We run palletising robots in our own warehouses and pay for their repairs.
We need suction-cup gripper bars that lift cartons and sealed goods from above; each robot takes a set of four.

1. Quantity: 150 sets a year, so 600 bars.
2. Each bar lifts 35 kg when an airtight load covers all its cups, while accelerating upward at 5 m/s². Holding force is to be twice the load's force.
3. Carton board leaks about 2 NL/min per 1,000 mm² at -60 kPa. By the same rule, a bar lifts 25 kg of cartons covering its whole face, and 8 kg covering half its length.
4. Carton tops under one bar differ in height by up to 10 mm.
5. The bar is nominally 130 x 600 mm, and at most 700 mm long with its ends. Bars hang side by side at 147 mm centres. From our adapter's face to the load: 125 mm at most. A set weighs 25 kg at most.
6. Our adapter covers the middle 400 mm of each bar and has four M8 bolts in two rows 88 mm apart. Their spacing along the bar differs between robots. We also add M8 brackets along the sides, without drilling.
7. The arm has only compressed air: 6 bar, dried, filtered to 5 µm, on a G1/4 hose from above. Use at most 250 NL/min a bar. Our vacuum switch, gauge and blow-off hose have G1/8 threads.
8. Halls run from -10 to 40 °C, with board dust. Exhaust noise: at most 80 dB(A) at 1 m.
9. With the bar on the robot, our fitters must change worn cups by hand, clean whatever clogs, and replace whatever makes the vacuum.
10. Price aim: €900 a bar. The maker is a small machining and assembly shop. Tooling must pay back within two years.

---

**Design decisions**

1. **The force to hold.** The airtight load asks for 35 x (9.81 + 5) = 518 N, so the cups must hold 1,037 N. Cartons ask for 740 N on the whole face and 237 N on half of it, but with air leaking in all the time. I size the cups at -60 kPa.

2. **Twenty-nine cups in three staggered rows.** A 45 mm bellows cup has a mean inside diameter of 30 mm. It pulls 707 mm² x 0.06 MPa = 42 N, and I count 38 N. Rows of 10, 9 and 10 give 29 x 38 = 1,102 N.
   - Two rows of this cup lose: even with the cups touching, 26 fit in 600 mm and hold 988 N.
   - Three square rows lose: the rows are 42 mm apart, so 45 mm cups would overlap by 3 mm. Staggered by half of the 57.5 mm pitch, neighbours clear each other by 5.9 mm.

   The 2.5 folds give an estimated 18 mm of stroke for uneven cartons. Silicone stays soft at -10 °C.

3. **Vacuum made inside the bar.** With only compressed air on the arm, an ejector is the natural source. Fixed to the end, a 116 mm cartridge would make the bar about 750 mm long, so it goes inside. The number of cartridges follows from the air:
   - One draws 360 NL/min, less than the 435 NL/min or so that shuts the valves of 29 bare cups (decision 5).
   - Three would use 315 NL/min, over the limit.
   - Two use 210 NL/min and draw 720 NL/min, an estimated 580 after losses.

4. **One hollow profile carries load and air.** A solid bar of this outline weighs about 10.5 kg, or 42 kg a set, and 600 mm ducts can't be milled into it without a lid. Extruded in 6063-T6, the body weighs about 4.2 kg, and 600 bars a year should repay the die. A vacuum chamber 104 mm wide covers the floor. Above it lie a 61 x 30 mm ejector duct and an 18 x 22 mm return duct on each side. The floor is 3 mm thick, and 8 mm along the three rows where the cups screw in.

5. **A valve in each cup's nipple.** Half-covered bars would lose their vacuum through open cups.
   - Plain throttle holes are cheaper, but a covered cup would then also breathe through about 0.5 mm². Past an open ball it has 9.6 mm², the area of the 3.5 mm seat.
   - So a 6 mm steel ball lies on a screen and rises 2.1 mm to its seat when about 15 NL/min flows.
   - A groove in the seat still passes about 5 NL/min, so a cup on porous board grips even if its ball has stayed up.

   The screen keeps coarse dust out of valve and ejector, and blow-off air flushes it.

6. **The ejector slides out with its cap.** Two M5 x 100 screws clamp a front housing, two spacers and a rear housing onto the supply cap. The cartridges between them keep 0.5 mm of end play, so no plastic is clamped.
   - At 2.5 N m each screw pulls 2.5 / (0.2 x 0.005) = 2.5 kN.
   - The 6 bar air pushes with 361 mm² x 0.6 MPa = 217 N, or 0.11 kN a screw.
   - Cold takes an estimated 0.4 kN, as aluminium shrinks more than steel.

   An O-ring round the rear housing parts vacuum from exhaust. It seals in a seat milled to 62 x 31 mm at the supply end only, so the unit can't be pushed into the wrong end.

7. **Exhaust folded back.** A 120 mm silencer on the end would make the bar about 755 mm long. Instead the exhaust runs to the blind end, crosses into the return ducts, and comes back through foam sleeves to two openings in the supply cap.

8. **Two caps, two thicknesses.** The blind cap is 16.5 mm thick, which sinks the screw heads. In that thickness a G1/4 thread would leave 1.7 mm of metal on each side, so the supply cap is 19 mm. The caps bear metal to metal on the body, and 1 mm gaskets lie in 0.8 mm recesses.

9. **Hung from slots.** Tapped holes would fix the bolt spacing, so T-slots run along the top, 88 mm apart, and along both sides. Notches in the caps let the nuts slide in. At 10 N m an M8 bolt pulls 6.3 kN. On 2 x 1.85 x 18 mm of slot lip that is 94 MPa of pressure, under the 170 MPa yield of 6063-T6. Bending at the lip's 2.5 mm root isn't worked out yet; if it governs, the lip must be thicker or the torque lower.

The set is laid out as two pairs, one 197 mm above the other. Two of the bars have a dust plug in the inlet.

**Making, at 600 bars a year**

- Body: extruded, sawn, then milled, drilled and tapped. The ducts need constant sections.
- Caps: milled from 6061-T6 flat bar. At 600 of each, I don't expect die-casting tools to pay back in two years. Notch corners keep the cutter's radius.
- Ejector housings: milled 6061-T6.
- Cups and nipples: 17,400 of each a year should repay a silicone mould and a PA6-GF30 mould. The cup must stretch off its core; the nipple's ball bore and outlet have draft.
- Gaskets: die-cut NBR sheet.
- Silencers: open-cell foam profile, cut to length.
- Bought: cartridges with flaps, balls, screens, O-rings, bonded seals, spacers, dowels, screws, washers, plugs and slot nuts.
- Hoses: one air hose to the supply cap, and whatever the user connects to the four G1/8 ports. The bar itself has no cables.

**Assembly**

1. Drop ball and screen into each upturned nipple, heat-stake its rim over the screen, and fit the O-ring.
2. Screw the nipples into the body with a 22 mm socket.
3. Lay the supply cap on its outer face. Stack on it the gasket, front housing, cartridges, spacers and rear housing, and tighten the tie screws.
4. Push the silencers into the return ducts.
5. Slide in the ejector with its cap; fit the blind cap and gasket.
6. Fit the plugs, push on the cups, slide in the nuts.
7. Test for leaks, then on a plate, fully and half covered.

**Service**

- A cup is meant to pull off by hand. The screen behind it can then be brushed, or the whole valve unscrewed from below.
- Four screws free the supply cap, and the ejector slides out with it. This needs about 125 mm free beyond the cap. The silencers, which clog too, can then be drawn out of the return ducts.

**Check against the brief**

- 35 kg airtight: to be tested. By calculation the factor is 1,102 / 518 = 2.1. It relies on the folds' mean diameter; the 19 mm throat alone would give only about 17 N a cup, so a pull test comes first. Under 36 N a cup, the bellows must be redrawn.
- 25 kg of cartons: to be tested. Estimated 830 N with every ball shut, against 740 N.
- 8 kg on half the length: to be tested. Estimated about 330 N on 14 cups, against 237 N.
- 10 mm height difference: to be tested; estimated stroke 18 mm.
- Length: met, 635.5 of 700 mm. Width: met, 130 mm, which leaves 17 mm between bars.
- Adapter face to load: met, 109 of 125 mm. Port plugs stand 1.8 mm above that face, but only on the caps, clear of the adapter.
- Set mass: to be tested; estimated 21 kg.
- M8 bolts and side brackets: met in layout, with rows 88 mm apart; the lips' bending is open. The four slot nuts of each bar serve the adapter; side brackets need nuts of their own.
- Air use: met, 210 of 250 NL/min by the cartridges' rating. G1/4 and G1/8 threads: met.
- Temperature, dust and noise: to be tested.
- Service on the robot: met in layout; cup changing by hand to be tested.
- Price and tooling payback: not costed. The extrusion, the two moulds and the milled caps are meant to serve both; quotes must show it before tools are ordered.

**Weak spots that stay open**

- Nothing holds the vacuum if the air fails. The load drops, and nobody may stand under it, so the robot must work inside a fence whose gate stays locked while a load hangs. The model still lacks this fence and its gate; whether your cells have them is a question to you.
- If the air comes on before the cups touch porous board, the balls stay up and the grip is weaker. The robot must press the cups on first.
- With only a few cups covered, the vacuum stays near an estimated -35 kPa, or 22 N a cup. The mass allowed on so few has to be worked out.

design.py (build123d, millimetres) builds the pieces and their assembly, and ends with product, the parts list, where each made piece names the folder of its shop programs. Its other words: bodies: what moves as one, the first standing still; joins: how the copies of a body hold; joints: a tree, each at 0 in the pose drawn; order: each copy with the way it comes from, and how far; show: about six seconds of the product at work; stands: false if it is held, hung or bolted down; mounted: what a wall, door or bench holds; set: formed after fitting; part_of: the larger machine; limbs: a latch, tab or flap that bends as part of its piece; carries: the load of its use; yearly: how many are made in a year; spec: the ratings, loads, sizes and flows of such a product; tools: tool points with their payload. Part 1 of 2:

FILE: design.py
"""Vacuum area gripper bars, 130 x 600, each with 29 bellows cups on valve nipples and two three-stage ejector cartridges.

In a bar, x runs from the supply cap to the blind cap, y across, and z up from the underside of the floor.
"""

import math

from build123d import *


# Four bars: two pairs, one above the other. In use each hangs by its slot nuts from a robot's adapter.
PAIR_PITCH, TIER_PITCH = 147, 197
FAR_BAR_SHIFT, UPPER_PAIR_SHIFT = -2, 5

# Pipe threads to ISO 228: major diameter, pitch, tap drill.
G8, G8_PITCH, G8_CORE = 9.73, 0.907, 8.8
G4, G4_PITCH, G4_CORE = 13.16, 1.337, 11.8
DRILL_POINT = 118
LEAD_IN, SEAL_LEAD_ANGLE = 0.3, 30  # at the mouth of a seat; a mouth that an O-ring passes slopes at this angle

# Body: outside of the extrusion.
LENGTH, WIDTH, HEIGHT = 600, 130, 54
SHOULDER_R, FOOT_R = 12, 0.5
TOP_SLOT_Y, SIDE_SLOT_Z = 44, 20
SLOT_MOUTH, SLOT_LIP, SLOT_WIDTH, SLOT_DEPTH, SLOT_R = 8.5, 2.5, 15, 9, 0.5  # takes M8 slot nuts 18 x 14 x 5.5
SLOT_REBATE_WIDTH, SLOT_REBATE_DEPTH = 11.5, 0.4
SLOT_LEAD = 1  # leads a nut from the cap's notch into the slot
CAP_SCREW_Y, CAP_SCREW_LOW_Z, CAP_SCREW_HIGH_Z = 60, 5, 39.5
CAP_SCREW_D, CAP_SCREW_CORE, CAP_SCREW_THREAD = 5, 4.2, 12
CAP_SCREWS = [(s * CAP_SCREW_Y, z) for z in (CAP_SCREW_LOW_Z, CAP_SCREW_HIGH_Z) for s in (-1, 1)]

# Body: vacuum chamber over the floor, ejector duct above it, a return duct on each side
WALL, FLOOR, WEB, ROOF = 2.5, 3, 3, 4
CHAMBER_WIDTH, CHAMBER_TOP, CHAMBER_R = 104, 17, 1.5
RIB_WIDTH, RIB_TOP = 16, 8
DUCT_WIDTH, DUCT_R = 61, 10
DUCT_BOTTOM = CHAMBER_TOP + WEB
DUCT_HEIGHT = HEIGHT - ROOF - DUCT_BOTTOM
DUCT_Z = DUCT_BOTTOM + DUCT_HEIGHT / 2
RETURN_WIDTH, RETURN_HEIGHT, RETURN_R = 18, 22, 4
RETURN_Y, RETURN_Z = (CHAMBER_WIDTH - RETURN_WIDTH) / 2, DUCT_BOTTOM + RETURN_HEIGHT / 2
SHOULDER_VOID_Y, SHOULDER_VOID_Z, SCREW_CHANNEL_SLIT = 54, 44, 2.2
# The duct is milled out to 62 x 31 at the supply end, as the seat of the ejector's O-ring. The ejector is too large for the blind end.
DUCT_SEAT_STOCK, DUCT_SEAT_DEPTH, DUCT_LEAD = 0.5, 91, 1.1
CROSSOVER_D, CROSSOVER_DEPTH, CROSSOVER_HEIGHT = 38, 13, 18  # lets the exhaust into the return ducts
CROSSOVER_X, CROSSOVER_Y = LENGTH / 2 + CROSSOVER_D / 2 - CROSSOVER_DEPTH, (DUCT_WIDTH / 2 + RETURN_Y - RETURN_WIDTH / 2) / 2

# Cup pattern: three staggered rows.
CUP_PITCH, ROW_PITCH, OUTER_CUPS, MIDDLE_CUPS = 57.5, 42, 10, 9
ROWS = [(-ROW_PITCH, OUTER_CUPS), (0, MIDDLE_CUPS), (ROW_PITCH, OUTER_CUPS)]
CUPS = [((i - (count - 1) / 2) * CUP_PITCH, y) for y, count in ROWS for i in range(count)]

# Cup: 2.5 folds; heights from the lip. A bellows lifts with the mean diameter of its folds, 30 inside: 42 N at -60 kPa, of which 38 are counted.
CUP_HEIGHT, LIP_D, FOLD_D, WAIST_D, NECK_D = 52, 44, 45, 23, 19
FOLD_PITCH, CUP_WALL, LIP_EDGE, NECK_ROOT_Z = 13, 1.2, 0.7, 36
FOLD_R, WAIST_R, THROAT_R, NECK_R = 1, 1.5, 0.5, 4
NECK_BORE, NECK_GRIP, BARB_ROOM_D = 9.4, 8, 13.6
CUP_STROKE, BELLOWS_ROOT_Z = 18, 33.5  # until the folds lie on each other

# Nipple: moulded with its G1/8 thread, and a hexagon collar for a socket (1.5 N m); z = 0 is the collar's seat. Its neck bears 4 kN; a cup pulls 38 N.
COLLAR_D, COLLAR_FLATS, COLLAR_HEIGHT = 24.5, 22, 3
NIPPLE_THREAD, NIPPLE_BORE, NIPPLE_LEAD = 8, 4, 0.6
NIPPLE_RELIEF_D, NIPPLE_RELIEF, NIPPLE_ROOT = 8.4, 1.8, 0.4  # the O-ring is captive here, behind the thread
STEM_D, BARB_D, BARB_TIP_D, BARB_LENGTH, BARB_LAND = 10.5, 13, 10.6, 5.5, 0.6  # the stem stretches the cup's neck by 12%
CORE_DRAFT, COLLAR_DRAFT, COLLAR_LAND_D = 0.6, 2, 17
NIPPLE_RING_BORE, NIPPLE_RING_CORD, NIPPLE_RING_GLAND, NIPPLE_RING_SEAT_D = 9, 2, 1.5, 14
BARB_Z = -COLLAR_HEIGHT - NECK_GRIP
NIPPLE_TIP_Z = BARB_Z - BARB_LENGTH
REACH = CUP_HEIGHT + COLLAR_HEIGHT

# The valve in each nipple: a ball, captive between its seat and a screen that is heat-staked into the barb
# The screen's 0.1 mesh keeps dust from valve and ejector. Each blow-off flushes it, and it lies open to a brush when the cup is pulled off.
# A ball weighs 8.9 mN and rises at 15 NL/min: 29 bare cups need 440 NL/min to shut, and the ejector draws 580 against the 5 kPa lost on the way.
# A cup that is pressed on its load before the air comes on draws 5 to 11 NL/min, and stays open.
# A shut ball stays up on a porous load, so the groove in its seat is a throttle of 0.53 mm2 (5 NL/min), through which that cup still grips:
# on board that leaks 3 NL/min a cup at -60 kPa, the cups reach -50 kPa with all balls open and -45 with all shut; at 5 NL/min, -42 and -34.
BALL_D, BALL_BORE, SEAT_D, SEAT_Z, SEAT_LAND = 6, 7, 3.5, -5, 1.5
THROTTLE_WIDTH, THROTTLE_REACH = 1, 2.35
SCREEN_D, SCREEN_LENGTH, SCREEN_WALL, SCREEN_PLAY = 8, 4, 0.4, 0.1
RIM_D, RIM_HEIGHT, STAKED_BORE, STAKED_HEIGHT = 9.7, 1, 7, 0.6  # a rim on the barb's tip, which a hot punch turns in over the screen's ferrule
SCREEN_OPENING, SCREEN_PITCH = 1.3, 1.6  # the grid that bears mesh and ball; the mesh on it isn't drawn
SCREEN_Z = NIPPLE_TIP_Z + SCREEN_LENGTH
BALL_REST_Z = SCREEN_Z + BALL_D / 2
BALL_LIFT = SEAT_Z - math.sqrt(BALL_D**2 - SEAT_D**2) / 2 - BALL_REST_Z

# Caps: x from the face that lies on the body.
BLIND_CAP, SUPPLY_CAP, EAR = 16.5, 19, 9.5
CAP_CHAMFER, EDGE_BREAK = 1.3, 0.5
TOP_NOTCH = dict(mouth=10, width=18, depth=SLOT_DEPTH)  # the notches' floors are flush with the slots'
SIDE_NOTCH = dict(mouth=9, width=16.5, depth=SLOT_DEPTH)
NOTCH_LIP, NOTCH_R = 2.4, 2.6  # the corners behind the lips keep the cutter's radius
SCREW_POCKET, CAP_SCREW_CLEAR, CAP_SCREW_LENGTH = 10.6, 5.5, 20
SPRING_WASHER_D, SPRING_WASHER_BORE, SPRING_WASHER_HEIGHT = 8.8, 5.1, 1.6  # DIN 7980
PORT_Y, BLIND_PORT_X, SUPPLY_PORT_X = 25, 7.5, 9.5  # G1/8 vacuum ports, for a switch, a gauge or blow-off air
# The ports have the sealing flats of ISO 16030, 15 and 19 across, and full thread for the studs of ISO 1179, 8 and 12 long, above the tap's lead.
PORT_THREAD, PORT_DEPTH, PORT_WAY_D, PORT_CROSS_D = 10.5, 12.5, 5, 4
BLIND_WAY_DEPTH, BLIND_CROSS_Z, SUPPLY_CROSS_Y, SUPPLY_CROSS_Z = 44, 12, 27, HEIGHT - PORT_DEPTH
INLET_THREAD, INLET_DEPTH, FEED_D = 15.5, 21, 6  # G1/4 air inlet
INLET_LAND, CHAMFER_TOOL_OFFSET = 16, 1  # the broad chamfer runs out on each side of the inlet's flat
SUCTION_WIDTH, SUCTION_HEIGHT, SUCTION_DEPTH, SUCTION_R, SUCTION_Z = 58, 18, 12, 5.5, 17
EXHAUST_WIDTH, EXHAUST_HEIGHT, EXHAUST_R = 13, 17, 5.5

# Cap gaskets, squeezed by a fifth in a recess
GASKET, RECESS, RECESS_RIM, RECESS_R, GASKET_PLAY, GASKET_OVERHANG = 1, 0.8, 1, 3.5, 0.2, 1

# Ejector cartridges, bought: at 6 bar each uses 105 NL/min, draws 360 NL/min and reaches -75 kPa. Lengths from the nose
# The first stage has no flap, as is usual: the load is let go when the air is cut, and nobody may stand under it.
CARTRIDGE_Y, CARTRIDGE_D, CARTRIDGE_PLAY, CARTRIDGE_END_PLAY = 10, 18, 0.1, 0.5
NOSE_D, NOSE_LENGTH, TAIL_D, TAIL_START, CARTRIDGE_LENGTH = 12, 10, 15, 70.5, 116
RING_CORD, RING_GLAND, RING_GROOVE, RING_LEAD = 1.5, 1.2, 2, 0.6  # squeezed by 20%; a ring stands 0.3 proud of its bore
NOSE_RING_BORE, NOSE_RING_X, TAIL_RING_BORE, TAIL_RING_X = 9.5, 3, 12.5, TAIL_START + 6
# The inside of a cartridge is its maker's, and is drawn only as a way for the air
STAGES, STAGE_D = [(14, 22), (26, 46), (50, 68)], 14
DRIVE = dict(inlet=5, throat=1.4, throat_x=13, exit=2.2, end=17)
MIXING = [dict(bore=3.6, exit=4.4, end=41), dict(bore=6.4, exit=7, end=65)]
DIFFUSER = dict(bore=10.5, cone_x=86, exit=13)
NOZZLE_WALL, WINDOW_WIDTH, WINDOW_MARGIN = 0.5, 7, 1.5
FLAP, FLAP_WIDTH, FLAP_LENGTH, FLAP_ROOT, FLAP_SWING = 0.6, 9, 17, 2, 7

# Ejector housing, which takes the cartridges' noses: x from its front face, z from the duct's middle
HOUSING_LENGTH, HOUSING_WIDTH, HOUSING_HEIGHT, HOUSING_R = 15, 58, 18, 8
HOUSING_BEVEL, HOUSING_BEVEL_R = (8, 6), 3  # its upper corners are cut back from the vacuum ports' cross holes
PRESSURE_WIDTH, PRESSURE_DEPTH = 7, 5
PRESSURE_RING_CORD, PRESSURE_RING_GLAND, PRESSURE_RING_LEDGE = 2, 1.5, 2.6  # squeezed by 25%, with metal on metal round it
NOSE_SEAT_DEPTH, NOSE_CORE, NOSE_CORE_DEPTH = 10.5, 11.8, 11
DOWEL_D, DOWEL_LENGTH, DOWEL_Y, DOWEL_Z, DOWEL_PRESS, DOWEL_PLAY = 3, 8, 19, -5.5, 0.02, 0.03  # tight in the housing, free in the cap
DOWEL_DEPTH, DOWEL_CORE, DOWEL_CORE_DEPTH = 4.5, 2.8, 5.2

# Rear housing, which takes the cartridges' tails and parts vacuum from exhaust
# Its O-ring is squeezed by 0.67, and by 0.5 to 0.8 (17 to 28%) if the housing lies off centre; it stands 0.7 proud of the seat, whose lead-in is 1.1.
REAR_X = HOUSING_LENGTH + CARTRIDGE_END_PLAY + TAIL_START - NOSE_LENGTH
REAR_THICKNESS, REAR_PLAY, REAR_LEAD = 14, 0.15, 1
DUCT_RING_CORD, DUCT_RING_GLAND, DUCT_GROOVE_WIDTH, DUCT_GROOVE_X = 3, 2.3, 4, 7

# Two tie screws draw both housings and two spacers onto the supply cap, in the plane of the cartridges
# The stack is all aluminium. At 2.5 N m, with thread locker, a screw pulls 2.5 kN; 35 K of cold takes 0.4 kN of that, and the air pushes 0.11 kN.
TIE_D, TIE_CORE, TIE_CLEAR, TIE_LENGTH, TIE_Y = 5, 4.2, 5.5, 100, 23.5
TIE_THREAD, TIE_HOLE = 11.5, 13.5
SPACER_D, SPACER_BORE, SPACER_SEAT_D, SPACER_SEAT_DEPTH = 8, 5.3, 8.2, 2
SPACER_LENGTH = REAR_X - HOUSING_LENGTH + 2 * SPACER_SEAT_DEPTH
SEALING_WASHER_BORE, SEALING_WASHER_D, SEALING_WASHER = 5, 9, 1  # a bonded seal, whose lip keeps it on its screw

# Silencers, which line the return ducts: 1 kPa of back pressure at full flow
SILENCER_LENGTH, SILENCER_WALL, SILENCER_SQUEEZE = 120, 2.5, 0.6

# Plugs and slot nuts.
PLUG_HEAD_D, PLUG_HEAD_HEIGHT, PLUG_THREAD, PLUG_SOCKET = 12.5, 1.8, 6, 5
DUST_PLUG_D, DUST_PLUG_HEIGHT, DUST_PLUG_THREAD = 17, 6.5, 8
NUT_LENGTH, NUT_WIDTH, NUT_HEIGHT, NUT_THREAD, NUT_X = 18, 14, 5.5, 8, 100  # the slots' lips bear 10 N m on each bolt

UP = (Align.CENTER, Align.CENTER, Align.MIN)
DOWN = (Align.CENTER, Align.CENTER, Align.MAX)
CLEAR = 10  # how far a cutting outline runs on beyond the metal


def drill_point(d):
    return d / 2 / math.tan(math.radians(DRILL_POINT / 2))


def drill(d, depth):
    """A drilled hole from z = 0 down, with the drill's point under its full depth."""
    with BuildPart() as hole:
        with BuildSketch(Plane.XZ):
            Polygon((0, 0), (d / 2, 0), (d / 2, -depth), (0, -depth - drill_point(d)), align=None)
        revolve(axis=Axis.Z)
    return hole.part


def dowel_hole(d):
    with BuildPart() as hole:
        add(drill(DOWEL_CORE, DOWEL_CORE_DEPTH))
        Cylinder(d / 2, DOWEL_DEPTH, align=DOWN)
        Cone(d / 2, d / 2 + LEAD_IN, LEAD_IN, align=DOWN)
    return hole.part


def seal_lead_length(size):
    return size / math.tan(math.radians(SEAL_LEAD_ANGLE))


def cartridge_seat(d, depth):
    """A reamed bore from z = 0 down, with the lead-in for an O-ring."""
    with BuildPart() as seat:
        Cylinder(d / 2, depth, align=DOWN)
        Cone(d / 2, d / 2 + RING_LEAD, seal_lead_length(RING_LEAD), align=DOWN)
    return seat.part


def spacer_seat(depth):
    """A tie screw's hole from z = 0 down, with the counterbore that holds its spacer."""
    with BuildPart() as seat:
        Cylinder(TIE_CLEAR / 2, depth, align=DOWN)
        Cylinder(SPACER_SEAT_D / 2, SPACER_SEAT_DEPTH, align=DOWN)
        Cone(SPACER_SEAT_D / 2, SPACER_SEAT_D / 2 + LEAD_IN, LEAD_IN, align=DOWN)
    return seat.part


def rounded(corners):
    """A face from corners (x, y) or (x, y, radius)."""
    with BuildSketch() as outline:
        with BuildLine():
            FilletPolyline([c[:2] for c in corners], radius=[c[2] if len(c) > 2 else 0 for c in corners], close=True)
        make_face()
    return outline.sketch


def symmetric(right):
    """All corners of an outline, from those on its right side."""
    return [*right, *((-c[0], *c[1:]) for c in reversed(right))]


def slot_corners(mouth, width, depth, lip, r, rebate=False):
    """A T-slot from one lip round to the other, as (across, into the metal, radius)."""
    edge = [(SLOT_REBATE_WIDTH / 2, 0, 0), (SLOT_REBATE_WIDTH / 2 - SLOT_REBATE_DEPTH, SLOT_REBATE_DEPTH, 0), (mouth / 2, SLOT_REBATE_DEPTH, r)] if rebate else [(mouth / 2, 0, 0)]
    return symmetric([*edge, (mouth / 2, lip, r if rebate else 0), (width / 2, lip, r), (width / 2, depth, r)])


def bar_corners(top=(), side=(), foot=FOOT_R):
    """The bar's outline in y and z, anticlockwise, with the slots or notches given."""
    return symmetric([
        (WIDTH / 2, 0, foot),
        *((WIDTH / 2 - deep, SIDE_SLOT_Z - across, r) for across, deep, r in side),
        (WIDTH / 2, HEIGHT, SHOULDER_R),
        *((TOP_SLOT_Y + across, HEIGHT - deep, r) for across, deep, r in top),
    ])


BODY_SLOT = slot_corners(SLOT_MOUTH, SLOT_WIDTH, SLOT_DEPTH, SLOT_LIP, SLOT_R, rebate=True)
CAP_TOP_NOTCH = slot_corners(**TOP_NOTCH, lip=NOTCH_LIP, r=NOTCH_R)
CAP_SIDE_NOTCH = slot_corners(**SIDE_NOTCH, lip=NOTCH_LIP, r=NOTCH_R)


def chamber_corners():
    """The vacuum chamber, with a thick rib for the threads of each row of nipples."""
    middle, outer = RIB_WIDTH / 2, ROW_PITCH - RIB_WIDTH / 2
    right = [(middle, RIB_TOP), (middle, FLOOR), (outer, FLOOR), (outer, RIB_TOP), (CHAMBER_WIDTH / 2, RIB_TOP), (CHAMBER_WIDTH / 2, CHAMBER_TOP)]
    return symmetric([(y, z, CHAMBER_R) for y, z in right])


def seat_corners(inset=0):
    """The ejector's seat in the duct, about the duct's middle."""
    grow = DUCT_SEAT_STOCK - inset
    return symmetric([(DUCT_WIDTH / 2 + grow, s * (DUCT_HEIGHT / 2 + grow), DUCT_R + grow) for s in (-1, 1)])


# The room for the nut in each slot: y and z of its middle, its width in y and its height in z.
SLOT_ROOM, SLOT_MIDDLE = SLOT_DEPTH - SLOT_LIP, (SLOT_DEPTH + SLOT_LIP) / 2
SLOT_ROOMS = [room for s in (-1, 1) for room in ((s * TOP_SLOT_Y, HEIGHT - SLOT_MIDDLE, SLOT_WIDTH, SLOT_ROOM), (s * (WIDTH / 2 - SLOT_MIDDLE), SIDE_SLOT_Z, SLOT_ROOM, SLOT_WIDTH))]


def body_section():
    with BuildSketch() as shoulder:
        with Locations((WIDTH / 2 - SHOULDER_R, HEIGHT - SHOULDER_R)):
            Circle(SHOULDER_R - WALL)
        with Locations((SHOULDER_VOID_Y, SHOULDER_VOID_Z)):
            Rectangle(SHOULDER_R, SHOULDER_R, align=Align.MIN, mode=Mode.INTERSECT)
        fillet(shoulder.vertices(), SLOT_R)
        with Locations((CAP_SCREW_Y, CAP_SCREW_HIGH_Z)):
            Rectangle(SCREW_CHANNEL_SLIT, SHOULDER_VOID_Z - CAP_SCREW_HIGH_Z + 1, align=(Align.CENTER, Align.MIN))
        mirror(about=Plane.YZ)
    with BuildSketch() as section:
        add(rounded(bar_corners(BODY_SLOT, BODY_SLOT)))
        add(rounded(chamber_corners()), mode=Mode.SUBTRACT)
        with Locations((0, DUCT_Z)):
            RectangleRounded(DUCT_WIDTH, DUCT_HEIGHT, DUCT_R, mode=Mode.SUBTRACT)
        with Locations((RETURN_Y, RETURN_Z), (-RETURN_Y, RETURN_Z)):
            RectangleRounded(RETURN_WIDTH, RETURN_HEIGHT, RETURN_R, mode=Mode.SUBTRACT)
        add(shoulder.sketch, mode=Mode.SUBTRACT)
        with Locations(*CAP_SCREWS):
            Circle(CAP_SCREW_CORE / 2, mode=Mode.SUBTRACT)
    return section.sketch


def make_body():
    with BuildPart() as body:
        extrude(Plane.YZ.offset(-LENGTH / 2) * body_section(), LENGTH, dir=(1, 0, 0))
        with Locations(*CUPS):
            Cylinder(G8 / 2, RIB_TOP, align=UP, mode=Mode.SUBTRACT)
            Cylinder(NIPPLE_RING_SEAT_D / 2, NIPPLE_RING_GLAND, align=UP, mode=Mode.SUBTRACT)
        with Locations(*((s * (LENGTH - CAP_SCREW_THREAD) / 2, y, z) for s in (-1, 1) for y, z in CAP_SCREWS)):
            Cylinder(CAP_SCREW_D / 2, CAP_SCREW_THREAD, rotation=(0, 90, 0), mode=Mode.SUBTRACT)
        with Locations((CROSSOVER_X, CROSSOVER_Y, RETURN_Z), (CROSSOVER_X, -CROSSOVER_Y, RETURN_Z)):
            Cylinder(CROSSOVER_D / 2, CROSSOVER_HEIGHT, mode=Mode.SUBTRACT)
        for grow, depth, taper in ((0, DUCT_SEAT_DEPTH, 0), (DUCT_LEAD, 2 * seal_lead_length(DUCT_LEAD), SEAL_LEAD_ANGLE)):
            with BuildSketch(Plane.YZ.offset(-LENGTH / 2)):  # the ejector's seat, and its lead-in
                with Locations((0, DUCT_Z)):
                    add(rounded(seat_corners(-grow)))
            extrude(amount=depth, dir=(1, 0, 0), taper=taper, mode=Mode.SUBTRACT)
        for way in (-1, 1):
            with BuildSketch(Plane.YZ.offset(way * LENGTH / 2)):  # the lead-ins of the slots
                for y, z, width, height in SLOT_ROOMS:
                    with Locations((y, z)):
                        RectangleRounded(width + 2 * SLOT_LEAD, height + 2 * SLOT_LEAD, SLOT_R + SLOT_LEAD)
            extrude(amount=-way * (SLOT_LEAD + SLOT_R / 2), taper=45, mode=Mode.SUBTRACT)
    return body.part


def recess_corners(inset=0):
    """The gasket's recess: a rim's width inside the cap's edge and notches."""
    rim, r = RECESS_RIM + inset, RECESS_R - inset
    side, step = WIDTH / 2 - SIDE_NOTCH["depth"] - rim, HEIGHT - TOP_NOTCH["depth"] - rim
    crown = TOP_SLOT_Y - TOP_NOTCH["width"] / 2 - rim
    return symmetric([(side, rim, r), (side, step, r), (crown, step, NOTCH_R + rim), (crown, HEIGHT - rim, r)])


def screw_pocket_corners(side, high):
    """The pocket round a screw's head: open to the side, and the lower one to the underside too."""
    r, out = SCREW_POCKET / 2, WIDTH / 2 + CLEAR
    z = CAP_SCREW_HIGH_Z if high else CAP_SCREW_LOW_Z
    below = [(CAP_SCREW_Y - r, z - r, r), (out, z - r, 0)] if high else [(CAP_SCREW_Y - r, -CLEAR, 0), (out, -CLEAR, 0)]
    return [(side * y, z, r) for y, z, r in [(out, z + r, 0), (CAP_SCREW_Y - r, z + r, r), *below]][::side]


def cap_blank(thickness, port_x):
    """What both caps share: outline, notches, screw pockets, chamfers, gasket recess and two G1/8 ports."""
    with BuildPart() as cap:
        extrude(Plane.YZ * rounded(bar_corners(CAP_TOP_NOTCH, CAP_SIDE_NOTCH)), thickness, dir=(1, 0, 0))
        for side in (-1, 1):
            for high in (False, True):
                extrude(Plane.YZ.offset(EAR) * rounded(screw_pocket_corners(side, high)), thickness, dir=(1, 0, 0), mode=Mode.SUBTRACT)
        chamfer(cap.faces().sort_by(Axis.X)[-1].edges(), EDGE_BREAK)
        add(cap_envelope(thickness), mode=Mode.INTERSECT)
        extrude(Plane.YZ * rounded(recess_corners()), RECESS, dir=(1, 0, 0), mode=Mode.SUBTRACT)
        with Locations(Plane.YZ):
            with Locations(*CAP_SCREWS):
                Cylinder(CAP_SCREW_CLEAR / 2, EAR, align=UP, mode=Mode.SUBTRACT)
        with Locations((port_x, PORT_Y, HEIGHT), (port_x, -PORT_Y, HEIGHT)):
            add(drill(G8_CORE, PORT_DEPTH), mode=Mode.SUBTRACT)
            Cylinder(G8 / 2, PORT_THREAD, align=DOWN, mode=Mode.SUBTRACT)
    return cap.part


def cap_envelope(thickness):
    """The plain outline, a little oversize, with the broad chamfer round the outer face."""
    with BuildPart() as envelope:
        with BuildSketch(Plane.YZ):
            add(rounded(symmetric([(WIDTH / 2 + 1, -CLEAR), (WIDTH / 2 + 1, HEIGHT + 1, SHOULDER_R + 1)])))
        extrude(amount=thickness)
        chamfer(envelope.faces().sort_by(Axis.X)[-1].edges(), CAP_CHAMFER + 1)
    return envelope.part


def inner_face(x=0):
    """Places on a cap's inner face by (y, z), with -z of the place pointing into the cap."""
    return lambda y, z: Location((x, y, z), (0, -90, 0))


def make_blind_cap():
    with BuildPart() as cap:
        add(cap_blank(BLIND_CAP, BLIND_PORT_X))
        with Locations((BLIND_PORT_X, PORT_Y, HEIGHT), (BLIND_PORT_X, -PORT_Y, HEIGHT)):
            add(drill(PORT_WAY_D, BLIND_WAY_DEPTH), mode=Mode.SUBTRACT)
        with Locations(*(inner_face()(s * PORT_Y, BLIND_CROSS_Z) for s in (-1, 1))):
            add(drill(PORT_CROSS_D, BLIND_PORT_X), mode=Mode.SUBTRACT)
    return cap.part


def inlet_land():
    """Fills the broad chamfer beside the inlet, between the two cones in which its cutter runs out."""
    tip = CAP_CHAMFER + CHAMFER_TOOL_OFFSET
    with BuildPart() as land:
        with Locations((SUPPLY_CAP, 0, HEIGHT)):
            Box(tip, INLET_LAND, tip, align=(Align.MAX, Align.CENTER, Align.MAX))
        with Locations(Plane.YZ.offset(SUPPLY_CAP)):
            with Locations(*((s * INLET_LAND / 2, HEIGHT + CHAMFER_TOOL_OFFSET) for s in (-1, 1))):
                Cone(0, tip, tip, align=DOWN, mode=Mode.SUBTRACT)
    return land.part


def make_supply_cap():
    face, floor = inner_face(), inner_face(RECESS)
    with BuildPart() as cap:
        add(cap_blank(SUPPLY_CAP, SUPPLY_PORT_X))
        add(inlet_land())
        with Locations((SUPPLY_PORT_X, 0, HEIGHT)):
            add(drill(G4_CORE, INLET_DEPTH), mode=Mode.SUBTRACT)
            Cylinder(G4 / 2, INLET_THREAD, align=DOWN, mode=Mode.SUBTRACT)
        with Locations(face(0, DUCT_Z)):
            add(drill(FEED_D, SUPPLY_PORT_X), mode=Mode.SUBTRACT)
        with Locations(face(SUPPLY_CROSS_Y, SUPPLY_CROSS_Z), face(-SUPPLY_CROSS_Y, SUPPLY_CROSS_Z)):
            add(drill(PORT_CROSS_D, SUPPLY_PORT_X), mode=Mode.SUBTRACT)
        with BuildSketch(Plane.YZ):  # joins the vacuum chamber to the front of the ejector duct
            with Locations((0, SUCTION_Z)):
                RectangleRounded(SUCTION_WIDTH, SUCTION_HEIGHT, SUCTION_R)
        extrude(amount=SUCTION_DEPTH, mode=Mode.SUBTRACT)
        for grow, depth, taper in ((0, SUPPLY_CAP, 0), (EDGE_BREAK, 2 * EDGE_BREAK, 45)):
            with BuildSketch(Plane.YZ.offset(SUPPLY_CAP)):  # the exhaust openings, and their chamfers
                with Locations((RETURN_Y, RETURN_Z), (-RETURN_Y, RETURN_Z)):
                    RectangleRounded(EXHAUST_WIDTH + 2 * grow, EXHAUST_HEIGHT + 2 * grow, EXHAUST_R + grow)
            extrude(amount=-depth, taper=taper, mode=Mode.SUBTRACT)
        with Locations(floor(TIE_Y, DUCT_Z), floor(-TIE_Y, DUCT_Z)):
            add(drill(TIE_CORE, TIE_HOLE), mode=Mode.SUBTRACT)
            Cylinder(TIE_D / 2, TIE_THREAD, align=DOWN, mode=Mode.SUBTRACT)
        with Locations(floor(DOWEL_Y, DUCT_Z + DOWEL_Z), floor(-DOWEL_Y, DUCT_Z + DOWEL_Z)):
            add(dowel_hole(DOWEL_D + DOWEL_PLAY), mode=Mode.SUBTRACT)
    return cap.part


def gasket_windows(supply):
    """Corners of a gasket's windows. The ducts that the air passes between at that end share one."""
    o = GASKET_OVERHANG
    side, duct, inner = CHAMBER_WIDTH / 2 - o, DUCT_WIDTH / 2 - o, RETURN_Y - RETURN_WIDTH / 2 + o
    low, high, step = DUCT_BOTTOM + o, DUCT_BOTTOM + RETURN_HEIGHT - o, RETURN_R - o
    chamber = [(side, FLOOR + o, step), (side, CHAMBER_TOP - o, step)]
    top = HEIGHT - ROOF - o
    if supply:
        returns = [[(s * y, z, step) for y, z in ((inner, low), (side, low), (side, high), (inner, high))][::s] for s in (-1, 1)]
        return [symmetric([*chamber, (duct, CHAMBER_TOP - o, step), (duct, top, DUCT_R - o)]), *returns]
    return [symmetric(chamber), symmetric([(side, low, step), (side, high, step), (duct, high, 1), (duct, top, top - high - 2)])]


def cap_gasket(supply):
    """Flat, on z = 0; its x and y are the bar's y and z."""
    with BuildPart() as gasket:
        with BuildSketch():
            add(rounded(recess_corners(GASKET_PLAY)))
            for window in gasket_windows(supply):
                add(rounded(window), mode=Mode.SUBTRACT)
        extrude(amount=GASKET)
    return gasket.part


def make_blind_gasket():
    return cap_gasket(supply=False)


def make_supply_gasket():
    return cap_gasket(supply=True)


def cup_corners():
    """The cup's wall from the lip up the outside, and from the neck down the inside, as (radius, z, fillet)."""
    waist, neck = WAIST_D / 2, NECK_D / 2
    slope = math.atan2(FOLD_PITCH / 2, (FOLD_D - WAIST_D) / 2)
    tip = FOLD_D / 2 + FOLD_R * (1 / math.sin(slope) - 1)  # where the flanks of a rounded fold would meet
    wall = CUP_WALL / math.sin(slope)  # the wall, measured across
    folds = [(r, k * FOLD_PITCH / 2) for k, r in enumerate((waist, tip, waist, tip), 1)]
    outside = [(LIP_D / 2, 0, 0), (LIP_D / 2, LIP_EDGE, 0), *((r, z, FOLD_R if r == tip else WAIST_R) for r, z in folds), (neck, NECK_ROOT_Z, NECK_R), (neck, CUP_HEIGHT, 0.5)]
    grip = CUP_HEIGHT - NECK_GRIP
    bore = [(NECK_BORE / 2 + 0.8, CUP_HEIGHT, 0), (NECK_BORE / 2, CUP_HEIGHT - 0.8, 0), (NECK_BORE / 2, grip, 0), (BARB_ROOM_D / 2, grip, 0.5), (BARB_ROOM_D / 2, NECK_ROOT_Z + 0.5, WAIST_R)]
    inside = [(r - wall, z, FOLD_R / 2 if r == tip else THROAT_R) for r, z in reversed(folds)]
    return outside, [*bore, *inside, (LIP_D / 2 - LIP_EDGE, 0, 0)]


def make_cup():
    outside, inside = cup_corners()
    with BuildPart() as cup:
        revolve(Plane.XZ * rounded(outside + inside), axis=Axis.Z)
    return cup.part


def nipple_corners(staked):
    """The nipple as (radius, z): its outside downward, the valve's bore up to the top of the seat's land."""
    taper, draft = (COLLAR_D - COLLAR_LAND_D) / 2 * math.tan(math.radians(COLLAR_DRAFT)), math.tan(math.radians(CORE_DRAFT))
    outside = [(G8 / 2 - NIPPLE_LEAD, NIPPLE_THREAD), (G8 / 2, NIPPLE_THREAD - NIPPLE_LEAD),
               (G8 / 2, NIPPLE_RELIEF), (NIPPLE_RELIEF_D / 2, NIPPLE_RELIEF - NIPPLE_ROOT), (NIPPLE_RELIEF_D / 2, NIPPLE_ROOT), (NIPPLE_RELIEF_D / 2 + NIPPLE_ROOT, 0),
               (COLLAR_LAND_D / 2, 0), (COLLAR_D / 2, -taper), (COLLAR_D / 2, taper - COLLAR_HEIGHT), (COLLAR_LAND_D / 2, -COLLAR_HEIGHT),
               (STEM_D / 2 + NIPPLE_ROOT, -COLLAR_HEIGHT), (STEM_D / 2, -COLLAR_HEIGHT - NIPPLE_ROOT), (STEM_D / 2, BARB_Z), (BARB_D / 2, BARB_Z), (BARB_D / 2, BARB_Z - BARB_LAND), (BARB_TIP_D / 2, NIPPLE_TIP_Z)]
    screen, land = (SCREEN_D + SCREEN_PLAY) / 2, SEAT_Z + SEAT_LAND
    end = NIPPLE_TIP_Z - (STAKED_HEIGHT if staked else RIM_HEIGHT)
    outside += [(RIM_D / 2, NIPPLE_TIP_Z), (RIM_D / 2, end)]
    mouth = [(STAKED_BORE / 2, end), (STAKED_BORE / 2, NIPPLE_TIP_Z), (screen, NIPPLE_TIP_Z)] if staked else [(screen + LEAD_IN, end), (screen, end + LEAD_IN)]
    valve = [*mouth, (screen, SCREEN_Z), (BALL_BORE / 2 + (SEAT_Z - SCREEN_Z) * draft, SCREEN_Z),
             (BALL_BORE / 2, SEAT_Z), (SEAT_D / 2, SEAT_Z), (SEAT_D / 2, land)]
    return outside, valve, [(NIPPLE_BORE / 2, land), (NIPPLE_BORE / 2 + (NIPPLE_THREAD - land) * draft, NIPPLE_THREAD)]


def throttle_groove():
    with BuildPart() as groove:
        with Locations((0, 0, SEAT_Z)):
            Box(THROTTLE_REACH, THROTTLE_WIDTH, SEAT_LAND, align=(Align.MIN, Align.CENTER, Align.MIN))
    return groove.part


def valve_nipple(staked):
    """With its rim turned in over the screen, or upright as moulded."""
    outside, valve, outlet = nipple_corners(staked)
    with BuildPart() as nipple:
        with BuildSketch(Plane.XZ):
            Polygon(*outside, *valve, *outlet, align=None)
        revolve(axis=Axis.Z)
        with BuildSketch():
            RegularPolygon(COLLAR_FLATS / 2, 6, major_radius=False)
        extrude(amount=COLLAR_D, both=True, mode=Mode.INTERSECT)
        add(throttle_groove(), mode=Mode.SUBTRACT)
    return nipple.part


def make_nipple():
    return valve_nipple(staked=True)


def housing_corners():
    half, high, (across, down) = HOUSING_WIDTH / 2, HOUSING_HEIGHT / 2, HOUSING_BEVEL
    return symmetric([(half, -high, HOUSING_R), (half, high - down, HOUSING_BEVEL_R), (half - across, high, HOUSING_BEVEL_R)])


def make_ejector_housing():
    with BuildPart() as housing:
        extrude(Plane.YZ * rounded(housing_corners()), HOUSING_LENGTH, dir=(1, 0, 0))
        for width, depth in ((PRESSURE_WIDTH, PRESSURE_DEPTH), (PRESSURE_WIDTH + 2 * PRESSURE_RING_LEDGE, PRESSURE_RING_GLAND)):
            with BuildSketch(Plane.YZ):  # the pressure chamber, and the ledge for its O-ring
                SlotCenterToCenter(2 * CARTRIDGE_Y, width)
            extrude(amount=depth, mode=Mode.SUBTRACT)
        with Locations(inner_face()(DOWEL_Y, DOWEL_Z), inner_face()(-DOWEL_Y, DOWEL_Z)):
            add(dowel_hole(DOWEL_D - DOWEL_PRESS), mode=Mode.SUBTRACT)
        with Locations(Plane.YZ.offset(HOUSING_LENGTH)):
            with Locations((CARTRIDGE_Y, 0), (-CARTRIDGE_Y, 0)):
                Cylinder(NOSE_CORE / 2, NOSE_CORE_DEPTH, align=DOWN, mode=Mode.SUBTRACT)
                add(cartridge_seat(NOSE_D, NOSE_SEAT_DEPTH), mode=Mode.SUBTRACT)
            with Locations((TIE_Y, 0), (-TIE_Y, 0)):
                add(spacer_seat(HOUSING_LENGTH), mode=Mode.SUBTRACT)
    return housing.part


def make_rear_housing():
    """x from its front face, z from the duct's middle."""
    face = inner_face()
    with BuildPart() as housing:
        extrude(Plane.YZ * rounded(seat_corners(REAR_PLAY)), REAR_THICKNESS, dir=(1, 0, 0))
        chamfer(housing.faces().sort_by(Axis.X)[-1].edges(), REAR_LEAD)
        with BuildSketch(Plane.YZ.offset(DUCT_GROOVE_X)):
            add(rounded(seat_corners()))
            add(rounded(seat_corners(DUCT_RING_GLAND)), mode=Mode.SUBTRACT)
        extrude(amount=DUCT_GROOVE_WIDTH / 2, both=True, mode=Mode.SUBTRACT)
        with Locations(face(CARTRIDGE_Y, 0), face(-CARTRIDGE_Y, 0)):
            add(cartridge_seat(TAIL_D, REAR_THICKNESS), mode=Mode.SUBTRACT)
        with Locations(face(TIE_Y, 0), face(-TIE_Y, 0)):
            add(spacer_seat(REAR_THICKNESS), mode=Mode.SUBTRACT)
    return housing.part


def silencer_section():
    with BuildSketch() as section:
        for grow, mode in ((SILENCER_SQUEEZE, Mode.ADD), (-SILENCER_WALL, Mode.SUBTRACT)):
            RectangleRounded(RETURN_WIDTH + 2 * grow, RETURN_HEIGHT + 2 * grow, RETURN_R + grow, mode=mode)
    return section.sketch


def make_silencer():
    with BuildPart() as silencer:
        extrude(Plane.YZ * silencer_section(), SILENCER_LENGTH, dir=(1, 0, 0))
    return silencer.part


# Bought parts.


def hex_socket(flats, top, depth):
    with BuildPart() as socket:
        with BuildSketch(Plane.XY.offset(top)):
            RegularPolygon(flats / 2, 6, major_radius=False)
        extrude(amount=-depth)
    return socket.part


def screw(head, d, length, socket):
    """head: corners (radius, z) from the axis at the top out and down to the shank."""
    lead = 0.12 * d
    with BuildPart() as body:
        with BuildSketch(Plane.XZ):
            add(rounded([*head, (d / 2, lead - length), (d / 2 - lead, -length), (0, -length)]))
        revolve(axis=Axis.Z)
        add(hex_socket(socket[0], head[0][1], socket[1]), mode=Mode.SUBTRACT)
    return body.part


def m5_socket_screw(length):
    return screw([(0, 5), (3.85, 5), (4.25, 4.5), (4.25, 0), (2.5, 0)], 5, length, (4, 2.75))


def make_cap_screw():
    return m5_socket_screw(CAP_SCREW_LENGTH)


def make_tie_screw():
    return m5_socket_screw(TIE_LENGTH)


def make_port_plug():
    r = PLUG_HEAD_D / 2
    return screw([(0, PLUG_HEAD_HEIGHT), (0.6 * r, PLUG_HEAD_HEIGHT, r), (r, 0.7), (r, 0), (G8 / 2, 0)], G8, PLUG_THREAD, (PLUG_SOCKET, 4))


def make_dust_plug():
    with BuildPart() as plug:
        Cylinder(DUST_PLUG_D / 2, DUST_PLUG_HEIGHT, align=UP)
        fillet(plug.edges().group_by(Axis.Z)[-1], 0.8)
        Cylinder(G4 / 2, DUST_PLUG_THREAD, align=DOWN)
        chamfer(plug.edges().group_by(Axis.Z)[0], 0.8)
        with Locations((0, 0, DUST_PLUG_HEIGHT - 2)):
            Cylinder(G4 / 2 - 2, DUST_PLUG_HEIGHT + DUST_PLUG_THREAD, align=DOWN, mode=Mode.SUBTRACT)
    return plug.part


def washer(bore, d, height):
    with BuildPart() as ring:
        Cylinder(d / 2, height, align=UP)
        Cylinder(bore / 2, height, align=UP, mode=Mode.SUBTRACT)
    return ring.part


def make_spring_washer():
    return washer(SPRING_WASHER_BORE, SPRING_WASHER_D, SPRING_WASHER_HEIGHT)


def make_sealing_washer():
    return washer(SEALING_WASHER_BORE, SEALING_WASHER_D, SEALING_WASHER)


def make_spacer():
    return washer(SPACER_BORE, SPACER_D, SPACER_LENGTH)


def make_dowel():
    with BuildPart() as dowel:
        Cylinder(DOWEL_D / 2, DOWEL_LENGTH, align=UP)
        chamfer(dowel.edges().filter_by(GeomType.CIRCLE), LEAD_IN)
    return dowel.part


def make_screen():
    """z = 0 is the face on which the ball lies."""
    with BuildPart() as screen:
        Cylinder(SCREEN_D / 2, SCREEN_LENGTH, align=DOWN)
        with Locations((0, 0, -SCREEN_WALL)):
            Cylinder(SCREEN_D / 2 - SCREEN_WALL, SCREEN_LENGTH, align=DOWN, mode=Mode.SUBTRACT)
        with BuildSketch():
            for columns, rows in ((4, 2), (2, 4)):
                with GridLocations(SCREEN_PITCH, SCREEN_PITCH, columns, rows):
                    Rectangle(SCREEN_OPENING, SCREEN_OPENING)
        extrude(amount=-SCREEN_WALL, mode=Mode.SUBTRACT)
    return screen.part


def cartridge_corners():
    """As (radius, z): the outside from nose to tail, and the inside from nose to tail."""
    def groove(d, z):
        land, root = (d - CARTRIDGE_PLAY) / 2, d / 2 - RING_GLAND
        return [(land, z - RING_GROOVE / 2), (root, z - RING_GROOVE / 2), (root, z + RING_GROOVE / 2), (land, z + RING_GROOVE / 2)]

    nose, tail, room = (NOSE_D - CARTRIDGE_PLAY) / 2, (TAIL_D - CARTRIDGE_PLAY) / 2, STAGE_D / 2
    outside = [(nose - LEAD_IN, 0), (nose, LEAD_IN), *groove(NOSE_D, NOSE_RING_X), (nose, NOSE_LENGTH), (CARTRIDGE_D / 2, NOSE_LENGTH),
               (CARTRIDGE_D / 2, TAIL_START), (tail, TAIL_START), *groove(TAIL_D, TAIL_RING_X), (tail, CARTRIDGE_LENGTH - LEAD_IN), (tail - LEAD_IN, CARTRIDGE_LENGTH)]
    inside = [(DRIVE["inlet"] / 2, 0), (DRIVE["inlet"] / 2, DRIVE["throat_x"] - DRIVE["inlet"]), (DRIVE["throat"] / 2, DRIVE["throat_x"])]
    for nozzle, following, (start, end) in zip([DRIVE, *MIXING], [*MIXING, DIFFUSER], STAGES):
        lip = nozzle["exit"] / 2
        inside += [(lip, nozzle["end"]), (lip + NOZZLE_WALL, nozzle["end"]), (lip + NOZZLE_WALL, start), (room, start), (room, end), (following["bore"] / 2, end)]
    return outside, [*inside, (DIFFUSER["bore"] / 2, DIFFUSER["cone_x"]), (DIFFUSER["exit"] / 2, CARTRIDGE_LENGTH)]


def make_ejector_cartridge():
    """Along z from its nose; the three suction windows face -y."""
    outside, inside = cartridge_corners()
    windows = [STAGES[0], *((start + FLAP_ROOT, start + FLAP_LENGTH) for start, _ in STAGES[1:])]
    with BuildPart() as cartridge:
        with BuildSketch(Plane.XZ):
            Polygon(*outside, *reversed(inside), align=None)
        revolve(axis=Axis.Z)
        with BuildSketch(Plane.XZ.offset(CARTRIDGE_D / 2)):
            for start, end in windows:
                with Locations((0, (start + end) / 2)):
                    RectangleRounded(WINDOW_WIDTH, end - start - 2 * WINDOW_MARGIN, WINDOW_MARGIN)
        extrude(amount=-CARTRIDGE_D / 4, mode=Mode.SUBTRACT)
    return cartridge.part


def make_ejector_flap():
    """The cartridge's rubber tongue, which lies on a stage's window and is fast at z = 0."""
    with BuildPart() as flap:
        Cylinder(STAGE_D / 2, FLAP_LENGTH, align=UP)
        Box(FLAP_WIDTH, STAGE_D, FLAP_LENGTH, align=(Align.CENTER, Align.MAX, Align.MIN), mode=Mode.INTERSECT)
        Cylinder(STAGE_D / 2 - FLAP, FLAP_LENGTH, align=UP, mode=Mode.SUBTRACT)
    return flap.part


def make_slot_nut():
    with BuildPart() as nut:
        Box(NUT_LENGTH, NUT_WIDTH, NUT_HEIGHT, align=UP)
        chamfer(nut.edges().filter_by(Axis.X), 0.4)
        Cylinder(NUT_THREAD / 2, NUT_HEIGHT, align=UP, mode=Mode.SUBTRACT)
    return nut.part


def make_ball():
    with BuildPart() as ball:
        Sphere(BALL_D / 2)
    return ball.part


def o_ring(bore, cord):
    with BuildPart() as ring:
        Torus((bore + cord) / 2, cord / 2)
    return ring.part


def make_nipple_o_ring():
    return o_ring(NIPPLE_RING_BORE, NIPPLE_RING_CORD)


def make_nose_o_ring():
    return o_ring(NOSE_RING_BORE, RING_CORD)


def make_diffuser_o_ring():
    return o_ring(TAIL_RING_BORE, RING_CORD)


def laid_o_ring(outline, cord):
    """An O-ring as it lies in a groove that isn't round."""
    path = outline.faces()[0].outer_wire()
    with BuildPart() as ring:
        with BuildSketch(Plane(path @ 0, z_dir=path % 0)):
            Circle(cord / 2)
        sweep(path=path)
    return ring.part


def make_pressure_o_ring():
    with BuildSketch() as groove:
        SlotCenterToCenter(2 * CARTRIDGE_Y, PRESSURE_WIDTH + 2 * PRESSURE_RING_LEDGE - PRESSURE_RING_CORD)
    return laid_o_ring(groove.sketch, PRESSURE_RING_CORD)


def make_duct_o_ring():
    return laid_o_ring(rounded(seat_corners(DUCT_RING_GLAND - DUCT_RING_CORD / 2)), DUCT_RING_CORD)


# Places. The lips of the lower bars are at z = 0.
BARS = [Pos(far * FAR_BAR_SHIFT + upper * UPPER_PAIR_SHIFT, far * PAIR_PITCH, REACH + upper * TIER_PITCH) for upper in (0, 1) for far in (0, 1)]
PLUGGED_BARS = (3, 4)
ALONG = Location(Plane.YZ)  # a piece's z along the bar, its x across
BLIND_END, SUPPLY_END = Pos(LENGTH / 2, 0, 0), Rot(0, 0, 180) * Pos(LENGTH / 2, 0, 0)
EJECTOR = Pos(-LENGTH / 2 - RECESS, 0, DUCT_Z)
REAR = EJECTOR * Pos(REAR_X, 0, 0)
CARTRIDGES = [REAR * Pos(-TAIL_START, s * CARTRIDGE_Y, 0) * ALONG for s in (-1, 1)]  # the air holds them against the rear housing
FLAPS = [cartridge * Pos(0, 0, start) for cartridge in CARTRIDGES for start, _ in STAGES[1:]]
TIES = [REAR * Pos(0, s * TIE_Y, 0) * ALONG for s in (-1, 1)]
CAP_EARS = [end * Pos(EAR, y, z) * ALONG for end in (BLIND_END, SUPPLY_END) for y, z in CAP_SCREWS]
PORTS = [end * Pos(x, s * PORT_Y, HEIGHT) for end, x in ((BLIND_END, BLIND_PORT_X), (SUPPLY_END, SUPPLY_PORT_X)) for s in (-1, 1)]
INLET = SUPPLY_END * Pos(SUPPLY_PORT_X, 0, HEIGHT)
SLOT_NUTS = [Pos(i * NUT_X, j * TOP_SLOT_Y, HEIGHT - SLOT_DEPTH) for i in (-1, 1) for j in (-1, 1)]


def on_bars(piece, *places, bars=BARS):
    return [bar * place * piece for bar in bars for place in places]


def at_cups(z):
    return [Pos(x, y, z) for x, y in CUPS]

if __name__ == "__main__":
    assembly = Compound(children=[
        *on_bars(make_body(), Pos()),  # Body
        *on_bars(make_blind_cap(), BLIND_END),  # Blind cap
        *on_bars(make_supply_cap(), SUPPLY_END),  # Supply cap
        *on_bars(make_blind_gasket(), BLIND_END * Pos(RECESS - GASKET, 0, 0) * ALONG),  # Blind gasket
        *on_bars(make_supply_gasket(), SUPPLY_END * Pos(RECESS - GASKET, 0, 0) * ALONG),  # Supply gasket
        *on_bars(make_spring_washer(), *CAP_EARS),  # Spring washer
        *on_bars(make_cap_screw(), *(ear * Pos(0, 0, SPRING_WASHER_HEIGHT) for ear in CAP_EARS)),  # Cap screw
        *on_bars(make_port_plug(), *PORTS),  # Port plug
        *on_bars(make_dust_plug(), INLET, bars=[BARS[bar - 1] for bar in PLUGGED_BARS]),  # Dust plug
        *on_bars(make_slot_nut(), *SLOT_NUTS),  # Slot nut
        *on_bars(make_cup(), *at_cups(-REACH)),  # Cup
        *on_bars(make_nipple(), *at_cups(0)),  # Nipple
        *on_bars(make_nipple_o_ring(), *at_cups(NIPPLE_RING_GLAND / 2)),  # Nipple O-ring
        *on_bars(make_ball(), *at_cups(BALL_REST_Z)),  # Valve ball
        *on_bars(make_screen(), *at_cups(SCREEN_Z)),  # Screen
        *on_bars(make_ejector_housing(), EJECTOR),  # Ejector housing
        *on_bars(make_dowel(), *(EJECTOR * Pos(DOWEL_DEPTH - DOWEL_LENGTH, s * DOWEL_Y, DOWEL_Z) * ALONG for s in (-1, 1))),  # Dowel
        *on_bars(make_pressure_o_ring(), EJECTOR * Pos(PRESSURE_RING_GLAND / 2, 0, 0) * ALONG),  # Pressure O-ring
        *on_bars(make_ejector_cartridge(), *CARTRIDGES),  # Ejector cartridge
        *on_bars(make_ejector_flap(), *FLAPS),  # Ejector flap
        *on_bars(make_nose_o_ring(), *(cartridge * Pos(0, 0, NOSE_RING_X) for cartridge in CARTRIDGES)),  # Nose O-ring
        *on_bars(make_diffuser_o_ring(), *(cartridge * Pos(0, 0, TAIL_RING_X) for cartridge in CARTRIDGES)),  # Diffuser O-ring
        *on_bars(make_rear_housing(), REAR),  # Rear housing
        *on_bars(make_duct_o_ring(), REAR * Pos(DUCT_GROOVE_X, 0, 0) * ALONG),  # Duct O-ring
        *on_bars(make_spacer(), *(tie * Pos(0, 0, SPACER_SEAT_DEPTH - SPACER_LENGTH) for tie in TIES)),  # Spacer
        *on_bars(make_sealing_washer(), *(tie * Pos(0, 0, REAR_THICKNESS) for tie in TIES)),  # Sealing washer
        *on_bars(make_tie_screw(), *(tie * Pos(0, 0, REAR_THICKNESS + SEALING_WASHER) for tie in TIES)),  # Tie screw
        *on_bars(make_silencer(), *(Pos(-LENGTH / 2 + GASKET - RECESS, s * RETURN_Y, RETURN_Z) for s in (-1, 1))),  # Silencer
    ])

BAR_NUMBERS = range(1, len(BARS) + 1)
CUP_COUNT = len(CUPS)
LIFT_ACCELERATION = 5  # m/s2
# An airtight load that covers every cup: 520 N while lifting, under half of the 29 x 38 N that the cups hold at -60 kPa.
# Board that leaks 3 NL/min a cup leaves 920 N, or 830 N with every ball shut; on 23 cups, 680 and 600 N. Half of that may be lifted.
PAYLOAD = 35  # kg a bar
RIGHT, LEFT, ABOVE, BELOW = [1, 0, 0], [-1, 0, 0], [0, 0, 1], [0, 0, -1]


def copies(piece, bar, each=1):
    """The names of one bar's copies of a piece."""
    return [f"{piece}-{(bar - 1) * each + k + 1}" for k in range(each)]


def point(bar, place, *offset):
    return [round(v, 3) for v in (BARS[bar - 1] * place * Pos(*offset)).position]


def thread(d, pitch, start, end, male=False):
    return {"male": male, "d": d, "pitch": pitch, "from": list(start), "to": list(end)}


def bar_joins(bar):
    housing, body, nipples = copies("Ejector housing", bar)[0], copies("Body", bar)[0], copies("Nipple", bar, CUP_COUNT)
    return [
        *([dowel, housing, "press"] for dowel in copies("Dowel", bar, 2)),
        *([silencer, body, "press"] for silencer in copies("Silencer", bar, 2)),
        *([nipple, screen, "stake"] for screen, nipple in zip(copies("Screen", bar, CUP_COUNT), nipples)),
        *([cup, nipple, "snap"] for cup, nipple in zip(copies("Cup", bar, CUP_COUNT), nipples)),
    ]


def bar_joints(bar):
    """Each joint's body has the joint's name, and one copy."""
    joints = [{"name": f"valve {bar}.{k}", "copy": ball, "type": "slide", "at": point(bar, place), "axis": ABOVE, "range": [0, round(BALL_LIFT, 2)], "holds_by": "load"}
              for k, (ball, place) in enumerate(zip(copies("Valve ball", bar, CUP_COUNT), at_cups(BALL_REST_Z)), 1)]
    joints += [{"name": f"stage {2 + k % 2} flap {bar}.{1 + k // 2}", "copy": flap, "type": "hinge", "at": point(bar, place, 0, -FLAP_WIDTH / 2, 0), "axis": [0, -1, 0], "range": [0, FLAP_SWING], "flexes": flap, "holds_by": "load"}
               for k, (flap, place) in enumerate(zip(copies("Ejector flap", bar, len(FLAPS)), FLAPS))]
    # The nuts are loose until the adapter's bolts draw them up against the slots' lips.
    inward, outward = 2 * NUT_X - NUT_LENGTH, LENGTH / 2 + SUPPLY_CAP + NUT_LENGTH / 2 - NUT_X  # up to the other nut, and out through the cap's notch
    joints += [{"name": f"slot nut {bar}.{k}", "copy": nut, "type": "slide", "at": point(bar, place, 0, 0, NUT_HEIGHT / 2), "axis": RIGHT if place.position.X > 0 else LEFT, "range": [-inward, outward], "comes_out": True}
               for k, (nut, place) in enumerate(zip(copies("Slot nut", bar, len(SLOT_NUTS)), SLOT_NUTS), 1)]
    if bar in PLUGGED_BARS:
        joints.append({"name": f"dust plug {bar}", "copy": f"Dust plug-{PLUGGED_BARS.index(bar) + 1}", "type": "screw", "pitch": G4_PITCH, "at": point(bar, INLET), "axis": ABOVE, "range": [0, 360 * math.ceil(DUST_PLUG_THREAD / G4_PITCH + 1)], "comes_out": True})
    return joints


def bar_limbs(bar):
    radius, rim = CUP_STROKE / math.radians(1), FOLD_D / 2 + 1
    return [{"name": f"bellows {bar}.{k}", "of": cup, "box": [[-rim, -rim, -1], [rim, rim, BELLOWS_ROOT_Z]], "at": point(bar, place, radius, 0, BELLOWS_ROOT_Z), "axis": [0, 1, 0], "range": [0, 1]}
            for k, (cup, place) in enumerate(zip(copies("Cup", bar, CUP_COUNT), at_cups(-REACH)), 1)]


def bar_order(bar):
    def step(names, way=None, travel=0):
        return {"put": names, **({"from": way, "travel": travel} if way else {})}

    def put(piece, way=None, travel=0, each=1, part=slice(None)):
        return step(copies(piece, bar, each)[part], way, travel)

    def put_groups(names, way, travel):
        return step([f"@{name} of bar {bar}" for name in names], way, travel)

    blind, supply, ears = slice(None, len(CAP_SCREWS)), slice(len(CAP_SCREWS), None), len(CAP_EARS)
    nipples = {f"valve nipple {k + 1}": [put(piece, way, travel, CUP_COUNT, slice(k, k + 1)) for piece, way, travel in (
        ("Nipple", None, 0), ("Valve ball", BELOW, 12), ("Screen", BELOW, 6), ("Nipple O-ring", ABOVE, 10))] for k in range(CUP_COUNT)}
    cartridges = {f"cartridge {k + 1}": [
        step([copies("Ejector cartridge", bar, 2)[k], *copies("Ejector flap", bar, len(FLAPS))[2 * k:2 * k + 2]]),
        put("Nose O-ring", LEFT, 6, 2, slice(k, k + 1)),
        put("Diffuser O-ring", RIGHT, 45, 2, slice(k, k + 1)),
    ] for k in range(len(CARTRIDGES))}
    ties = {f"tie screw {k + 1}": [put("Tie screw", each=2, part=slice(k, k + 1)), put("Sealing washer", LEFT, TIE_LENGTH + 5, 2, slice(k, k + 1))] for k in range(len(TIES))}
    housing = [put("Ejector housing"), put("Dowel", LEFT, 10, 2), put("Pressure O-ring", LEFT, 10)]
    rear = [put("Rear housing"), put("Duct O-ring", RIGHT, 12)]
    supply_unit = [  # built upward on the cap, which lies on its outer face
        put("Supply cap"),
        put("Supply gasket", RIGHT, 10),
        put_groups(["ejector housing"], RIGHT, 10),
        put_groups(cartridges, RIGHT, 15),
        put("Spacer", RIGHT, 10, 2),
        put_groups(["rear housing"], RIGHT, 50),
        put_groups(ties, RIGHT, TIE_LENGTH + 5),
    ]
    blind_unit = [put("Blind cap"), put("Blind gasket", LEFT, 10)]
    steps = [
        put("Body"),
        put_groups(nipples, BELOW, 10),
        put("Silencer", LEFT, SILENCER_LENGTH + 5, 2),
        put_groups(["supply unit"], LEFT, 130),
        put("Spring washer", LEFT, 12, ears, supply),
        put("Cap screw", LEFT, 30, ears, supply),
        put_groups(["blind unit"], RIGHT, 10),
        put("Spring washer", RIGHT, 12, ears, blind),
        put("Cap screw", RIGHT, 30, ears, blind),
        put("Port plug", ABOVE, 10, len(PORTS)),
        *([step([f"Dust plug-{PLUGGED_BARS.index(bar) + 1}"], ABOVE, 12)] if bar in PLUGGED_BARS else []),
        put("Cup", BELOW, 15, CUP_COUNT),
        put("Slot nut", LEFT, LENGTH / 2 - NUT_X + 35, len(SLOT_NUTS), slice(None, 2)),
        put("Slot nut", RIGHT, LENGTH / 2 - NUT_X + 35, len(SLOT_NUTS), slice(2, None)),
    ]
    groups = {**nipples, **cartridges, **ties, "ejector housing": housing, "rear housing": rear, "supply unit": supply_unit, "blind unit": blind_unit, "whole": steps}
    return [*({"group": f"{name} of bar {bar}", "steps": group} for name, group in groups.items()), put_groups(["whole"], ABOVE, 120)]


JOINTS = [joint for bar in BAR_NUMBERS for joint in bar_joints(bar)]
LIMBS = [limb for bar in BAR_NUMBERS for limb in bar_limbs(bar)]


def moves(kind, value, only=lambda cup: True):
    """All axes of one kind to that value; only: which of the cups' places."""
    names = [axis["name"] for axis in JOINTS + LIMBS if axis["name"].startswith(kind)]
    return {name: value for k, name in enumerate(names) if only(CUPS[k % CUP_COUNT])}


def on_carton(cup):
    return cup[0] > -LENGTH / 4


def beside_carton(cup):
    return not on_carton(cup)


EXHAUST = point(1, SUPPLY_END, SUPPLY_CAP - 3, RETURN_Y, RETURN_Z)
BRIGHT, BLUE, NBR = "polished aluminium", "#1f9fd0 anodised aluminium", "black rubber"
CARTRIDGE = "three-stage vacuum ejector cartridge, high flow: 6 bar, 105 NL/min of air, 360 NL/min of suction, -75 kPa"

product = {
    "name": "Vacuum area gripper bar 130 x 600 with bellows cups, set of four",
    "yearly": 150,  # 600 bars
    "part_of": "palletising robot",
    "stands": False,
    "mounted": [f"Body-{bar}" for bar in BAR_NUMBERS],  # the adapter holds each body through its four slot nuts
    "pieces": {
        "Body": {"folder": "body", "material": "aluminium 6063-T6", "finish": BRIGHT, "threads": [
            *(thread(G8, G8_PITCH, (x, y, NIPPLE_RING_GLAND), (x, y, RIB_TOP)) for x, y in CUPS),
            *(thread(CAP_SCREW_D, 0.8, (s * LENGTH / 2, y, z), (s * (LENGTH / 2 - CAP_SCREW_THREAD), y, z)) for s in (-1, 1) for y, z in CAP_SCREWS)]},
        "Blind cap": {"folder": "blind_cap", "material": "aluminium 6061-T6", "finish": BLUE},
        "Supply cap": {"folder": "supply_cap", "material": "aluminium 6061-T6", "finish": BLUE, "threads": [
            *(thread(TIE_D, 0.8, (RECESS, s * TIE_Y, DUCT_Z), (RECESS + TIE_THREAD, s * TIE_Y, DUCT_Z)) for s in (-1, 1)),
            *(thread(G8, G8_PITCH, (SUPPLY_PORT_X, s * PORT_Y, HEIGHT), (SUPPLY_PORT_X, s * PORT_Y, HEIGHT - PORT_THREAD)) for s in (-1, 1)),
            thread(G4, G4_PITCH, (SUPPLY_PORT_X, 0, HEIGHT), (SUPPLY_PORT_X, 0, HEIGHT - INLET_THREAD))]},
        "Blind gasket": {"folder": "blind_gasket", "material": "rubber NBR", "finish": NBR},
        "Supply gasket": {"folder": "supply_gasket", "material": "rubber NBR", "finish": NBR},
        "Cup": {"folder": "cup", "material": "silicone", "finish": "#1184c8 plastic"},
        "Nipple": {"folder": "nipple", "material": "PA6-GF30", "finish": "black plastic", "set": True, "threads": [thread(G8, G8_PITCH, (0, 0, NIPPLE_RELIEF), (0, 0, NIPPLE_THREAD), male=True)]},
        "Ejector housing": {"folder": "ejector_housing", "material": "aluminium 6061-T6", "finish": "aluminium"},
        "Rear housing": {"folder": "rear_housing", "material": "aluminium 6061-T6", "finish": "aluminium"},
        "Silencer": {"folder": "silencer", "material": "foam", "finish": "dark grey plastic"},
        "Cap screw": {"bought": f"ISO4762 M5x{CAP_SCREW_LENGTH}", "finish": "chrome"},
        "Spring washer": {"bought": "spring washer DIN 7980 M5, pressed flat", "material": "stainless spring steel 301", "finish": "chrome", "grams": 0.5},
        "Ejector cartridge": {"bought": CARTRIDGE, "material": "PA6-GF30", "finish": "dark grey plastic", "grams": 15},
        "Ejector flap": {"bought": CARTRIDGE, "material": "rubber NBR", "finish": NBR, "grams": 0.2},
        "Tie screw": {"bought": f"ISO4762 M{TIE_D}x{TIE_LENGTH}", "finish": "stainless steel"},
        "Spacer": {"bought": f"spacer sleeve {SPACER_D} x {SPACER_BORE} x {SPACER_LENGTH:g}, aluminium", "material": "aluminium 6061-T6", "finish": "aluminium", "grams": 5},
        "Sealing washer": {"bought": "bonded seal M5, self-centring, stainless ring with NBR lip", "material": "stainless steel 304", "finish": "stainless steel", "grams": 0.3},
